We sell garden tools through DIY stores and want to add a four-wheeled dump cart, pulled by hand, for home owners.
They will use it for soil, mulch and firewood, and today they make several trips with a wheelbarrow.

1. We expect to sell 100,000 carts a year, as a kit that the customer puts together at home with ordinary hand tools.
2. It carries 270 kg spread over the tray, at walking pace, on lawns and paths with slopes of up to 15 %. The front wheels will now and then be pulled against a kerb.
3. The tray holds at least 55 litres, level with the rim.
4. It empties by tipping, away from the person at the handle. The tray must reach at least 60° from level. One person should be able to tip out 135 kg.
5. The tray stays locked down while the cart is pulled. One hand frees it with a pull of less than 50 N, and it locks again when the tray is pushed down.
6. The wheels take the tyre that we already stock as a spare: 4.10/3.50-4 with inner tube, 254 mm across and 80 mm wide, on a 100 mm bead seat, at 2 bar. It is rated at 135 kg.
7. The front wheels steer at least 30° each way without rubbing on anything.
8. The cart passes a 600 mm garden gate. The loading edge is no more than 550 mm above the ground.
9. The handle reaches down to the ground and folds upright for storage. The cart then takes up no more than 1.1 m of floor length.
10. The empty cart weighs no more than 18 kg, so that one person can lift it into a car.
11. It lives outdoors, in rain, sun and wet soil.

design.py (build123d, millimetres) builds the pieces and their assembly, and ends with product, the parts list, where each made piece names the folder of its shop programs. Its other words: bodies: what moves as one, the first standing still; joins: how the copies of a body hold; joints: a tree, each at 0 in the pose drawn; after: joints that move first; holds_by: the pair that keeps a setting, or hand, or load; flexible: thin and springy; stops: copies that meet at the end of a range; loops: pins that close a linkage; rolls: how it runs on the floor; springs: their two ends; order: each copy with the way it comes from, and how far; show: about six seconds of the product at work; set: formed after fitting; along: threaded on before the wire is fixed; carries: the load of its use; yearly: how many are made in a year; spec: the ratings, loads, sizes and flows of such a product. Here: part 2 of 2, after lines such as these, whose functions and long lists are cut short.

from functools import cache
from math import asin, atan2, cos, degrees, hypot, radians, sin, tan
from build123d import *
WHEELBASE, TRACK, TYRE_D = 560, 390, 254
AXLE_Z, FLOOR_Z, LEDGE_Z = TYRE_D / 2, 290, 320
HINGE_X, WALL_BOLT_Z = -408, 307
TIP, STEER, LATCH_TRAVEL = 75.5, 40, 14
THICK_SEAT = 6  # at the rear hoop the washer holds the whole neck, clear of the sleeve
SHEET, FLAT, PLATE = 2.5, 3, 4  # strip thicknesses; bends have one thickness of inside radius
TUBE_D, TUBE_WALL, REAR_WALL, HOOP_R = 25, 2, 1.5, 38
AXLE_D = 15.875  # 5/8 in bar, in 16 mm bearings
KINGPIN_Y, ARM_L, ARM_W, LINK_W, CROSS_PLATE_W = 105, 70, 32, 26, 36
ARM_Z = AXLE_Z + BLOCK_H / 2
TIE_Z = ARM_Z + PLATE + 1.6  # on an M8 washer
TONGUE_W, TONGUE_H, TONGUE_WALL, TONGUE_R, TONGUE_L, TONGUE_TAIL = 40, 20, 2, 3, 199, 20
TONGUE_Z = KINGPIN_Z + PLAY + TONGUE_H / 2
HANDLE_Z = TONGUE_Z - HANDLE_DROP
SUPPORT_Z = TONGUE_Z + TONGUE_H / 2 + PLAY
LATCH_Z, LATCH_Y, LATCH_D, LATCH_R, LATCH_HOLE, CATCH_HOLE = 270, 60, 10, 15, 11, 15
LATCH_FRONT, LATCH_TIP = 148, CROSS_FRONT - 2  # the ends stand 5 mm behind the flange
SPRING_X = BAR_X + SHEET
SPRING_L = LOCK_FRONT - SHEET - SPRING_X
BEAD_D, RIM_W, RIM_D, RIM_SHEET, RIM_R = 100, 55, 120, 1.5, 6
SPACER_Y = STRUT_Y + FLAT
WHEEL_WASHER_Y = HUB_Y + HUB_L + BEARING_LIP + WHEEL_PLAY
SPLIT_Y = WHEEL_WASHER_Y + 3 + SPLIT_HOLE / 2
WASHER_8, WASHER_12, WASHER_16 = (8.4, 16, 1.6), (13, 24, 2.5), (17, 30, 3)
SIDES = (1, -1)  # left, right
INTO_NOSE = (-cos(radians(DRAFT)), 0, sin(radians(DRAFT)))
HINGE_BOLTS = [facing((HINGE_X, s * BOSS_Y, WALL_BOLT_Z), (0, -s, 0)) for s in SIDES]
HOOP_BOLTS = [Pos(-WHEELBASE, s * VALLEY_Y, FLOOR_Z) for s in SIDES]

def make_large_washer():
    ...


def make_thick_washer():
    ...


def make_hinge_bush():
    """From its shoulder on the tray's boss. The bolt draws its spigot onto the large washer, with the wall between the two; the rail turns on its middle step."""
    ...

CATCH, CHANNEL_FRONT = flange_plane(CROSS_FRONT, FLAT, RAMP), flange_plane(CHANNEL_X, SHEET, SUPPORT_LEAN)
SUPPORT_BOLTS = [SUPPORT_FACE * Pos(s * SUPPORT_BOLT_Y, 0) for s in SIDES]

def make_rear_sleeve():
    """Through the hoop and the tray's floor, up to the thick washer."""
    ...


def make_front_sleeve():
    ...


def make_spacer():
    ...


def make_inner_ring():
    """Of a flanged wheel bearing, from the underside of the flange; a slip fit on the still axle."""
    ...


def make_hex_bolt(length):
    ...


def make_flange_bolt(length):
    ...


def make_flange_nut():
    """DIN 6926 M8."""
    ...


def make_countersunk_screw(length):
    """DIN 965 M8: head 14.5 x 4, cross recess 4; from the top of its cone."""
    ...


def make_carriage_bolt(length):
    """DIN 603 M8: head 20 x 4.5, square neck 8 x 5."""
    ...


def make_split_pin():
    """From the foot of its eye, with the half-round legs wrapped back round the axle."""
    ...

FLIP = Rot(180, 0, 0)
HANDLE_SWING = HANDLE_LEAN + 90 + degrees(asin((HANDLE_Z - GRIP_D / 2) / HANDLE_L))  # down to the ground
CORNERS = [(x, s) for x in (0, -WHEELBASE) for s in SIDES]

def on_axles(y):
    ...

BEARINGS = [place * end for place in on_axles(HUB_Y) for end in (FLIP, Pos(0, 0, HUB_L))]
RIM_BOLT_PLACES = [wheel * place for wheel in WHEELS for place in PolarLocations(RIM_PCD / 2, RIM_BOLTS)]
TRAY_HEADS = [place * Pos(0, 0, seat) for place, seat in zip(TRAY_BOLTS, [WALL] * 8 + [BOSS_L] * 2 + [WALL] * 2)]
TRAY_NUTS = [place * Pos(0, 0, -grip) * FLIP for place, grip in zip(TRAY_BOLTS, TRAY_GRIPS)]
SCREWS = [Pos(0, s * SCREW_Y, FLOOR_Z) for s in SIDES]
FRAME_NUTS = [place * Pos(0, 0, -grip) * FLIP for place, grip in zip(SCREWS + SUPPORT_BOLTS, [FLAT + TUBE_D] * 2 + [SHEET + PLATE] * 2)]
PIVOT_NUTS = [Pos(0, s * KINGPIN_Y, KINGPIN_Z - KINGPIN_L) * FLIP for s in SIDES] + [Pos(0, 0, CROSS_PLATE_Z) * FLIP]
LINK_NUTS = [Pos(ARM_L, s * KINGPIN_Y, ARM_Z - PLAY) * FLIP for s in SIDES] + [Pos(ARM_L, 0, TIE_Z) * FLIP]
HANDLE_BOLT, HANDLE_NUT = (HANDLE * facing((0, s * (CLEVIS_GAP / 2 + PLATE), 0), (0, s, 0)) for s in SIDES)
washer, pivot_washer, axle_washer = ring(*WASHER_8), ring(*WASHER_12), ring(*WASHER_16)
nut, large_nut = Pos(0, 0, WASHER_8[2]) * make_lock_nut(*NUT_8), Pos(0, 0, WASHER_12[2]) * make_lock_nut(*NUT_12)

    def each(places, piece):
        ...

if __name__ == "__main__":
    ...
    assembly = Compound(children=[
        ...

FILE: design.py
        *each(BEARINGS, make_inner_ring()),  # Bearing inner ring
        *each([place * Pos(0, 0, RIM_SHEET) for place in RIM_BOLT_PLACES], make_flange_bolt(16)),  # Rim bolt
        *each([place * FLIP * Pos(0, 0, RIM_SHEET) for place in RIM_BOLT_PLACES], make_flange_nut()),  # Rim nut
        *each(on_axles(SPACER_Y), make_spacer()),  # Spacer
        *each(on_axles(WHEEL_WASHER_Y), axle_washer),  # Wheel washer

        *each([Pos(x, s * SPLIT_Y, AXLE_Z + AXLE_D / 2) for x, s in CORNERS], make_split_pin()),  # Split pin
        *each(TRAY_HEADS[:10], make_large_washer()),  # Large washer
        *each(TRAY_HEADS[10:], make_thick_washer()),  # Thick washer
        *each([place * Pos(0, 0, -TUBE_D) for place in HOOP_BOLTS], make_rear_sleeve()),  # Rear sleeve
        *each([place * Pos(0, 0, -FLAT - TUBE_D) for place in SCREWS], make_front_sleeve()),  # Front sleeve
        *each(HINGE_BOLTS, make_hinge_bush()),  # Hinge bush
        *each([place * Pos(0, 0, SHEET) for place in TRAY_HEADS[:10]], make_carriage_bolt(25)),  # Tray bolt
        *each([place * Pos(0, 0, THICK_SEAT) for place in TRAY_HEADS[10:]], make_carriage_bolt(50)),  # Hoop bolt
        *each(TRAY_NUTS[:8] + TRAY_NUTS[10:], washer),  # Tray washer
        *each(TRAY_NUTS, nut),  # Tray nut
        *each(SCREWS, make_countersunk_screw(45)),  # Hoop screw
        *each(SUPPORT_BOLTS, make_hex_bolt(20)),  # Support bolt
        *each(FRAME_NUTS, washer),  # Frame washer
        *each(FRAME_NUTS, nut),  # Frame nut
        *each([Pos(0, s * KINGPIN_Y, ARM_Z + PLATE) for s in SIDES], axle_washer),  # Thrust washer
        *each(PIVOT_NUTS, pivot_washer),  # Pivot washer
        *each(PIVOT_NUTS, large_nut),  # Pivot nut
        *each([Pos(ARM_L, s * KINGPIN_Y, TIE_Z + PLATE) for s in SIDES], make_hex_bolt(25)),  # Arm bolt
        Pos(ARM_L, 0, SUPPORT_Z + WASHER_8[2]) * make_hex_bolt(40),  # Tongue bolt-1
        *each([Pos(ARM_L, s * KINGPIN_Y, ARM_Z + PLATE) for s in SIDES] + LINK_NUTS + [Pos(ARM_L, 0, SUPPORT_Z)], washer),  # Link washer
        *each(LINK_NUTS, nut),  # Link nut
        HANDLE_BOLT * make_hex_bolt(65),  # Handle bolt-1
        HANDLE_NUT * washer,  # Handle washer-1
        HANDLE_NUT * nut,  # Handle nut-1
    ])


def names(piece, *numbers):
    return [f"{piece}-{n}" for n in numbers or (1,)]


def made(material, finish, *pieces):
    return {piece: {"folder": piece.lower().replace(" ", "_"), "material": material, "finish": finish} for piece in pieces}


def put(copies, way, travel):
    return {"put": copies, "from": way, "travel": travel}


def thread(length, start):
    return [{"male": True, "d": 8, "pitch": 1.25, "from": [0, 0, -length], "to": [0, 0, -start]}]


S235, C10C = "mild steel S235", "cold-heading steel C10C"
TYRE_UNIT, BEARING_UNIT = "pneumatic tyre 4.10/3.50-4 with inner tube, 254 x 80, 2 bar, 135 kg", "flanged wheel ball bearing 16 x 35 x 11"
ABOVE, BELOW, AHEAD, LEFT, RIGHT = (0, 0, 1), (0, 0, -1), (1, 0, 0), (0, 1, 0), (0, -1, 0)
WHEEL_NAMES = ["front left wheel", "front right wheel", "rear left wheel", "rear right wheel"]
KNUCKLES = ["left knuckle", "right knuckle"]


def pitch(tilt):
    """How far the frame turns about the front axle when the tray is tilted about the rear one."""
    front, rear, high = -HINGE_X, WHEELBASE + HINGE_X, WALL_BOLT_Z - AXLE_Z
    return degrees(asin((rear * sin(radians(tilt)) + high * cos(radians(tilt))) / hypot(front, high)) - atan2(high, front))


def wheel_copies(n):
    four = range(4 * n - 3, 4 * n + 1)
    return [f"{piece}-{n}" for piece in ("Tyre", "Inner tube", "Outer rim", "Inner rim", "Hub")] + names("Bearing outer ring", 2 * n - 1, 2 * n) + names("Rim bolt", *four) + names("Rim nut", *four)


def axle_end_copies(n):
    return [f"Spacer-{n}", f"Wheel washer-{n}", f"Split pin-{n}"]


def wheel_steps(n, s):
    out, inward, four = (0, s, 0), (0, -s, 0), range(4 * n - 3, 4 * n + 1)
    return [
        {"group": f"tyre {n}", "steps": [{"put": [f"Tyre-{n}"]}, {"put": [f"Inner tube-{n}"], "in_place": "threaded"}]},  # tucked in flat, and inflated once the rim is bolted
        {"group": WHEEL_NAMES[n - 1], "steps": [
            {"put": [f"Hub-{n}"]}, put([f"Inner rim-{n}"], out, 60),
            *(put([f"Bearing outer ring-{k}", f"Bearing inner ring-{k}"], way, 50) for k, way in ((2 * n - 1, inward), (2 * n, out))),
            put([f"@tyre {n}"], out, 90), put([f"Outer rim-{n}"], out, 60), put(names("Rim bolt", *four), out, 70), put(names("Rim nut", *four), inward, 60)]},
        put([f"Spacer-{n}"], out, 130), put([f"@{WHEEL_NAMES[n - 1]}"], out, 130), put([f"Wheel washer-{n}"], out, 50), put([f"Split pin-{n}"], ABOVE, 26)]


def tray_bolt_steps(numbers, way, washers=None):
    back = [-v for v in way]
    return [put(names("Large washer", *numbers), way, 20), put(names("Tray bolt", *numbers), way, 28),
            put(washers or names("Tray washer", *numbers), back, 25), put(names("Tray nut", *numbers), back, 20)]


product = {
    "name": "Garden dump cart",
    "yearly": 100000,
    "pieces": {
        **made("PP", "white plastic", "Tray"),  # UV-stabilised copolymer
        **made(S235, "black paint", "Left rail", "Right rail", "Front member", "Middle member", "Left strut", "Right strut", "Support arm", "Cross plate", "Steering arm", "Tie bar",
               "Knuckle", "Rear hoop", "Post", "Tongue", "Clevis", "Lock bracket", "Lock guide"),
        **made("structural steel S355", "black paint", "Front hoop", "Rear axle", "Handle", "Release loop"),
        **made(C10C, "black paint", "Stub axle", "Kingpin", "Tongue pin"),  # cold-drawn wire, which welds without preheat
        **made("foam", "black foam", "Grip"),  # closed-cell NBR
        **made(S235, "zinc steel", "Spring bar", "Spacer", "Tongue sleeve", "Handle sleeve", "Rear sleeve", "Front sleeve", "Large washer", "Thick washer"),
        **made(C10C, "zinc steel", "Hinge bush"),
        **made("stainless steel 304", "stainless steel", "Latch spring"),
        **made("structural steel S355", "white paint", "Outer rim", "Inner rim"),  # the forming grade S355MC
        **made(S235, "white paint", "Hub"),
        "Tyre": {"bought": TYRE_UNIT, "material": "rubber", "finish": "black rubber", "grams": 750},
        "Inner tube": {"bought": TYRE_UNIT, "material": "butyl rubber", "finish": "black rubber", "grams": 160, "flexible": True},
        "Bearing outer ring": {"bought": BEARING_UNIT, "material": "bearing steel", "finish": "zinc steel", "grams": 30},
        "Bearing inner ring": {"bought": BEARING_UNIT, "material": "bearing steel", "finish": "zinc steel", "grams": 14},
        "Rim bolt": {"bought": "hex flange bolt M8 x 16, class 8.8, zinc plated, DIN 6921", "material": "steel, class 8.8", "finish": "zinc steel", "grams": 15.9, "threads": thread(16, 2.5)},
        "Rim nut": {"bought": "hex flange lock nut M8 with nylon ring, class 8, zinc plated, DIN 6926", "material": "steel, class 8", "finish": "zinc steel", "grams": 7.5,
                    "threads": [{"male": False, "d": 8, "pitch": 1.25, "from": [0, 0, 0], "to": [0, 0, 7]}]},
        "Tray bolt": {"bought": "carriage bolt M8 x 25, DIN 603, class 4.6, zinc plated", "material": "zinc steel", "finish": "zinc steel", "grams": 14.9, "threads": thread(25, 6.25)},
        "Hoop bolt": {"bought": "carriage bolt M8 x 50, DIN 603, class 4.6, zinc plated", "material": "zinc steel", "finish": "zinc steel", "grams": 23.2, "threads": thread(50, 6.25)},
        "Split pin": {"bought": "cotter pin 4 x 25, legs spread after fitting, zinc plated", "material": "mild steel", "finish": "zinc steel", "grams": 2.9, "set": True},
        "Roll pin": {"bought": "slotted spring pin ISO 8752 3 x 16, heavy duty, 6.32 kN", "material": "spring steel", "finish": "zinc steel", "grams": 0.5, "flexible": True},
        "Hoop screw": {"bought": "countersunk screw M8 x 45 with cross recess, DIN 965, class 4.8, zinc plated", "material": "zinc steel", "finish": "zinc steel", "grams": 16, "threads": thread(44.25, 4.5)},
        **{piece: {"bought": f"ISO4017 M8x{length}"} for piece, length in (("Support bolt", 20), ("Arm bolt", 25), ("Tongue bolt", 40), ("Handle bolt", 65))},
        **{f"{use} nut": {"bought": "ISO7040 M8"} for use in ("Tray", "Frame", "Link", "Handle")},
        **{f"{use} washer": {"bought": "ISO7089 M8"} for use in ("Tray", "Frame", "Link", "Handle")},
        **{f"{use} washer": {"bought": "ISO7089 M16"} for use in ("Wheel", "Thrust")},
        "Pivot washer": {"bought": "ISO7089 M12"},
        "Pivot nut": {"bought": "ISO7040 M12"},
    },

    "bodies": {
        "rear bearings": names("Bearing inner ring", 5, 6, 7, 8),
        "frame": ["Front member-1", "Middle member-1", "Left rail-1", "Right rail-1", "Front hoop-1", "Post-1", "Tongue pin-1", "Support arm-1", "Cross plate-1",
                  *(name for piece in ("Kingpin", "Thrust washer", "Hoop screw", "Front sleeve", "Support bolt") for name in names(piece, 1, 2)),
                  *names("Pivot washer", 1, 2, 3), *names("Pivot nut", 1, 2, 3), *names("Frame washer", 1, 2, 3, 4), *names("Frame nut", 1, 2, 3, 4)],
        "tray": ["Tray-1", "Rear hoop-1", "Rear axle-1", "Left strut-1", "Right strut-1", "Lock bracket-1", "Lock guide-1", *names("Latch spring", 1, 2), *names("Tray bolt", *range(1, 11)), *names("Hoop bolt", 1, 2),
                 *names("Large washer", *range(1, 11)), *names("Thick washer", 1, 2), *names("Rear sleeve", 1, 2), *names("Tray washer", *range(1, 11)), *names("Hinge bush", 1, 2), *names("Tray nut", *range(1, 13)), *axle_end_copies(3), *axle_end_copies(4)],
        "latch": ["Release loop-1", "Spring bar-1", *names("Roll pin", 1, 2)],
        "tongue": ["Tongue-1"],
        "handle": ["Handle-1", "Clevis-1", "Grip-1", "Handle sleeve-1", "Handle bolt-1", "Handle washer-1", "Handle nut-1"],
        "tie bar": ["Tie bar-1", "Tongue sleeve-1", "Tongue bolt-1", *names("Arm bolt", 1, 2), *names("Link washer", *range(1, 7)), *names("Link nut", 1, 2, 3)],
        **{body: [f"Knuckle-{n}", f"Stub axle-{n}", f"Steering arm-{n}", *axle_end_copies(n), *names("Bearing inner ring", 2 * n - 1, 2 * n)] for n, body in enumerate(KNUCKLES, 1)},
        **{body: wheel_copies(n) for n, body in enumerate(WHEEL_NAMES, 1)},
    },
    "joins": [  # MIG fillets, made before coating; the two lock plates are spot welded
        *([f"{side} rail-1", f"{member} member-1", "weld"] for side in ("Left", "Right") for member in ("Front", "Middle")),
        ["Rear axle-1", "Rear hoop-1", "weld"],  # inboard, clear of the struts
        ["Post-1", "Front hoop-1", "weld"], ["Tongue pin-1", "Post-1", "weld"], ["Support arm-1", "Tongue pin-1", "weld"],
        *(join for n in (1, 2) for join in ([f"Kingpin-{n}", "Front hoop-1", "weld"], [f"Stub axle-{n}", f"Knuckle-{n}", "weld"], [f"Steering arm-{n}", f"Knuckle-{n}", "weld"], [f"Roll pin-{n}", "Release loop-1", "press"])),
        ["Handle-1", "Clevis-1", "weld"], ["Grip-1", "Handle-1", "glue"], ["Lock guide-1", "Lock bracket-1", "weld"],
        *([f"Inner rim-{n}", f"Hub-{n}", "weld"] for n in range(1, 5)),  # on the dished side only
        *([f"Bearing outer ring-{k}", f"Hub-{(k + 1) // 2}", "press"] for k in range(1, 9)),
    ],

    "joints": [
        # The tip ends as the tray's rim reaches the ground; it is past its balance there and stays; the handle ends with its grip on the ground.
        {"name": "tip", "type": "hinge", "on": "rear bearings", "moves": "tray", "at": [-WHEELBASE, 0, AXLE_Z], "axis": RIGHT, "range": [0, TIP], "holds_by": "hand"},
        {"name": "fold", "type": "hinge", "on": "tray", "moves": "frame", "at": [HINGE_X, 0, WALL_BOLT_Z], "axis": LEFT, "range": [0, TIP + pitch(TIP)], "after": {"latch": LATCH_TRAVEL, "handle": 45, "tip": TIP}, "holds_by": ["Release loop-1", "Front member-1"]},
        {"name": "latch", "type": "slide", "on": "tray", "moves": "latch", "at": [LATCH_FRONT, 0, LATCH_Z], "axis": AHEAD, "range": [0, LATCH_TRAVEL]},
        {"name": "steer", "type": "hinge", "on": "frame", "moves": "tongue", "at": [0, 0, TONGUE_Z], "axis": ABOVE, "range": [-STEER, STEER], "after": {"handle": 45}},
        {"name": "handle", "type": "hinge", "on": "tongue", "moves": "handle", "at": [TONGUE_L, 0, HANDLE_Z], "axis": LEFT, "range": [0, HANDLE_SWING], "holds_by": "hand"},
        {"name": "tie bar", "type": "hinge", "on": "tongue", "moves": "tie bar", "at": [ARM_L, 0, TIE_Z], "axis": ABOVE},
        *({"name": body, "type": "hinge", "on": "frame", "moves": body, "at": [0, s * KINGPIN_Y, AXLE_Z], "axis": ABOVE} for body, s in zip(KNUCKLES, SIDES)),
        *({"name": body, "type": "hinge", "on": on, "moves": body, "at": [x, s * TRACK / 2, AXLE_Z], "axis": LEFT} for body, on, (x, s) in zip(WHEEL_NAMES, KNUCKLES + ["rear bearings"] * 2, CORNERS)),
    ],
    "loops": [{"between": ["tie bar", body], "at": [ARM_L, s * KINGPIN_Y, TIE_Z], "axis": ABOVE} for body, s in zip(KNUCKLES, SIDES)],
    "stops": [
        {"joint": "fold", "at": 0, "between": ["Tray-1", "Front member-1"]},
        {"joint": "latch", "at": 0, "between": ["Roll pin-1", "Lock guide-1"]},
        {"joint": "latch", "at": LATCH_TRAVEL, "between": ["Spring bar-1", "Lock guide-1"]},
        *({"joint": "steer", "at": s * STEER, "between": ["Tie bar-1", "Cross plate-1"]} for s in SIDES),
        {"joint": "handle", "at": 0, "between": ["Handle-1", "Tray-1"]},
    ],
    "springs": [{"copy": f"Latch spring-{n}", "from": ["latch", [SPRING_X, s * LATCH_Y, LATCH_Z]], "to": ["tray", [SPRING_X + SPRING_L, s * LATCH_Y, LATCH_Z]]} for n, s in enumerate(SIDES, 1)],
    "rolls": {"along": AHEAD, "wheels": [[body, f"Tyre-{n}"] for n, body in enumerate(WHEEL_NAMES, 1)]},
    "order": [
        {"group": "front hoop", "steps": [{"put": ["Front hoop-1"]}, put(["Post-1"], BELOW, 120), put([*names("Kingpin", 1, 2), "Tongue pin-1"], BELOW, 50), put(["Support arm-1"], BELOW, 100)]},
        *({"group": body, "steps": [{"put": [f"Knuckle-{n}"]}, put([f"Steering arm-{n}"], ABOVE, 20), put([f"Stub axle-{n}"], (0, s, 0), 20)]} for n, (body, s) in enumerate(zip(KNUCKLES, SIDES), 1)),
        {"group": "frame", "steps": [{"put": ["Front member-1"]}, put(["Left rail-1", "Right rail-1"], ABOVE, 40), put(["Middle member-1"], BELOW, 60)]},
        {"group": "front axle", "steps": [
            {"put": ["@front hoop"]}, put(["Tongue-1"], BELOW, 100), put(["Cross plate-1"], BELOW, 80), put(names("Thrust washer", 1, 2), BELOW, 80),
            *(put([f"@{body}"], BELOW, 80) for body in KNUCKLES), put(names("Pivot washer", 1, 2, 3), BELOW, 30), put(names("Pivot nut", 1, 2, 3), BELOW, 30),
            put(names("Link washer", 1, 2), ABOVE, 20), put(["Tie bar-1"], AHEAD, 190), put(["Tongue sleeve-1"], ABOVE, 30), put(["Link washer-6"], ABOVE, 20),
            put([*names("Arm bolt", 1, 2), "Tongue bolt-1"], ABOVE, 50),
            put(names("Link washer", 3, 4, 5), BELOW, 30), put(names("Link nut", 1, 2, 3), BELOW, 30),
            put(["@frame"], ABOVE, 60), put(names("Hoop screw", 1, 2), ABOVE, 50), put(names("Front sleeve", 1, 2), BELOW, 45), put(names("Support bolt", 1, 2), tuple(CHANNEL_FRONT.z_dir), 22),
            *(step for piece in ("Frame washer", "Frame nut") for step in (put(names(piece, 1, 2), BELOW, 20), put(names(piece, 3, 4), tuple(-CHANNEL_FRONT.z_dir), 30)))]},
        {"group": "lock", "steps": [
            {"put": ["Lock bracket-1"]}, put(["Lock guide-1"], BELOW, 50), put(["Spring bar-1"], BELOW, 40), put(names("Latch spring", 1, 2), BELOW, 40),
            put(["Release loop-1"], AHEAD, 100), put(names("Roll pin", 1, 2), BELOW, 30)]},
        {"group": "rear axle", "steps": [{"put": ["Rear hoop-1"]}, put(["Rear axle-1"], LEFT, 400), put(["Left strut-1"], LEFT, 120), put(["Right strut-1"], RIGHT, 120)]},
        {"group": "handle", "steps": [{"put": ["Handle-1"]}, put(["Clevis-1"], BELOW, 20), put(["Grip-1"], ABOVE, 30)]},
        {"put": ["Tray-1"]}, put(["@rear axle"], BELOW, 40), put(names("Thick washer", 1, 2), ABOVE, 20), put(names("Hoop bolt", 1, 2), ABOVE, 55),
        put(names("Rear sleeve", 1, 2), BELOW, 50), put(names("Tray washer", 9, 10), BELOW, 25), put(names("Tray nut", 11, 12), BELOW, 20), *tray_bolt_steps((5, 6, 7, 8), ABOVE),
        put(["@lock"], (1, 0, -1), 80), *tray_bolt_steps((3, 4), ABOVE), *tray_bolt_steps((1, 2), INTO_NOSE),
        {"put": ["@front axle"], "path": [[-LATCH_TRAVEL, 0, 0], [0, 0, -80]]},
        *tray_bolt_steps((9,), RIGHT, washers=["Hinge bush-1"]), *tray_bolt_steps((10,), LEFT, washers=["Hinge bush-2"]),
        *(step for n, (_, s) in enumerate(CORNERS, 1) for step in wheel_steps(n, s)),
        put(["Handle sleeve-1"], LEFT, 50), put(["@handle"], AHEAD, 60), put(["Handle bolt-1"], LEFT, 70), put(["Handle washer-1"], RIGHT, 20), put(["Handle nut-1"], RIGHT, 20),
    ],
    "show": [
        {"move": {"handle": 50}, "seconds": 0.8},
        {"move": {"roll": 300}, "seconds": 1},
        {"move": {"steer": 35}, "seconds": 0.6},
        {"move": {"steer": 0}, "seconds": 0.6},
        {"move": {"latch": LATCH_TRAVEL}, "seconds": 0.4},
        *({"move": {"tip": tilt, "fold": tilt + pitch(tilt)}, "seconds": 0.25, "steady": True} for tilt in (*range(10, 71, 10), *range(60, -1, -10))),
        {"move": {"latch": 0}, "seconds": 0.3},
    ],
    "carries": [{"on": ["Tray-1"], "newtons": 2670}],
    "spec": {"loads": [  # lifting the nose with 136 kg in the tray; towing 272 kg up a slope
        {"on": "Release loop-1", "newtons": 550, "way": ABOVE, "at": [LATCH_FRONT, 0, LATCH_Z]},
        {"on": "Tongue-1", "newtons": 500, "way": AHEAD, "at": [TONGUE_L, 0, HANDLE_Z]},
    ]},
}
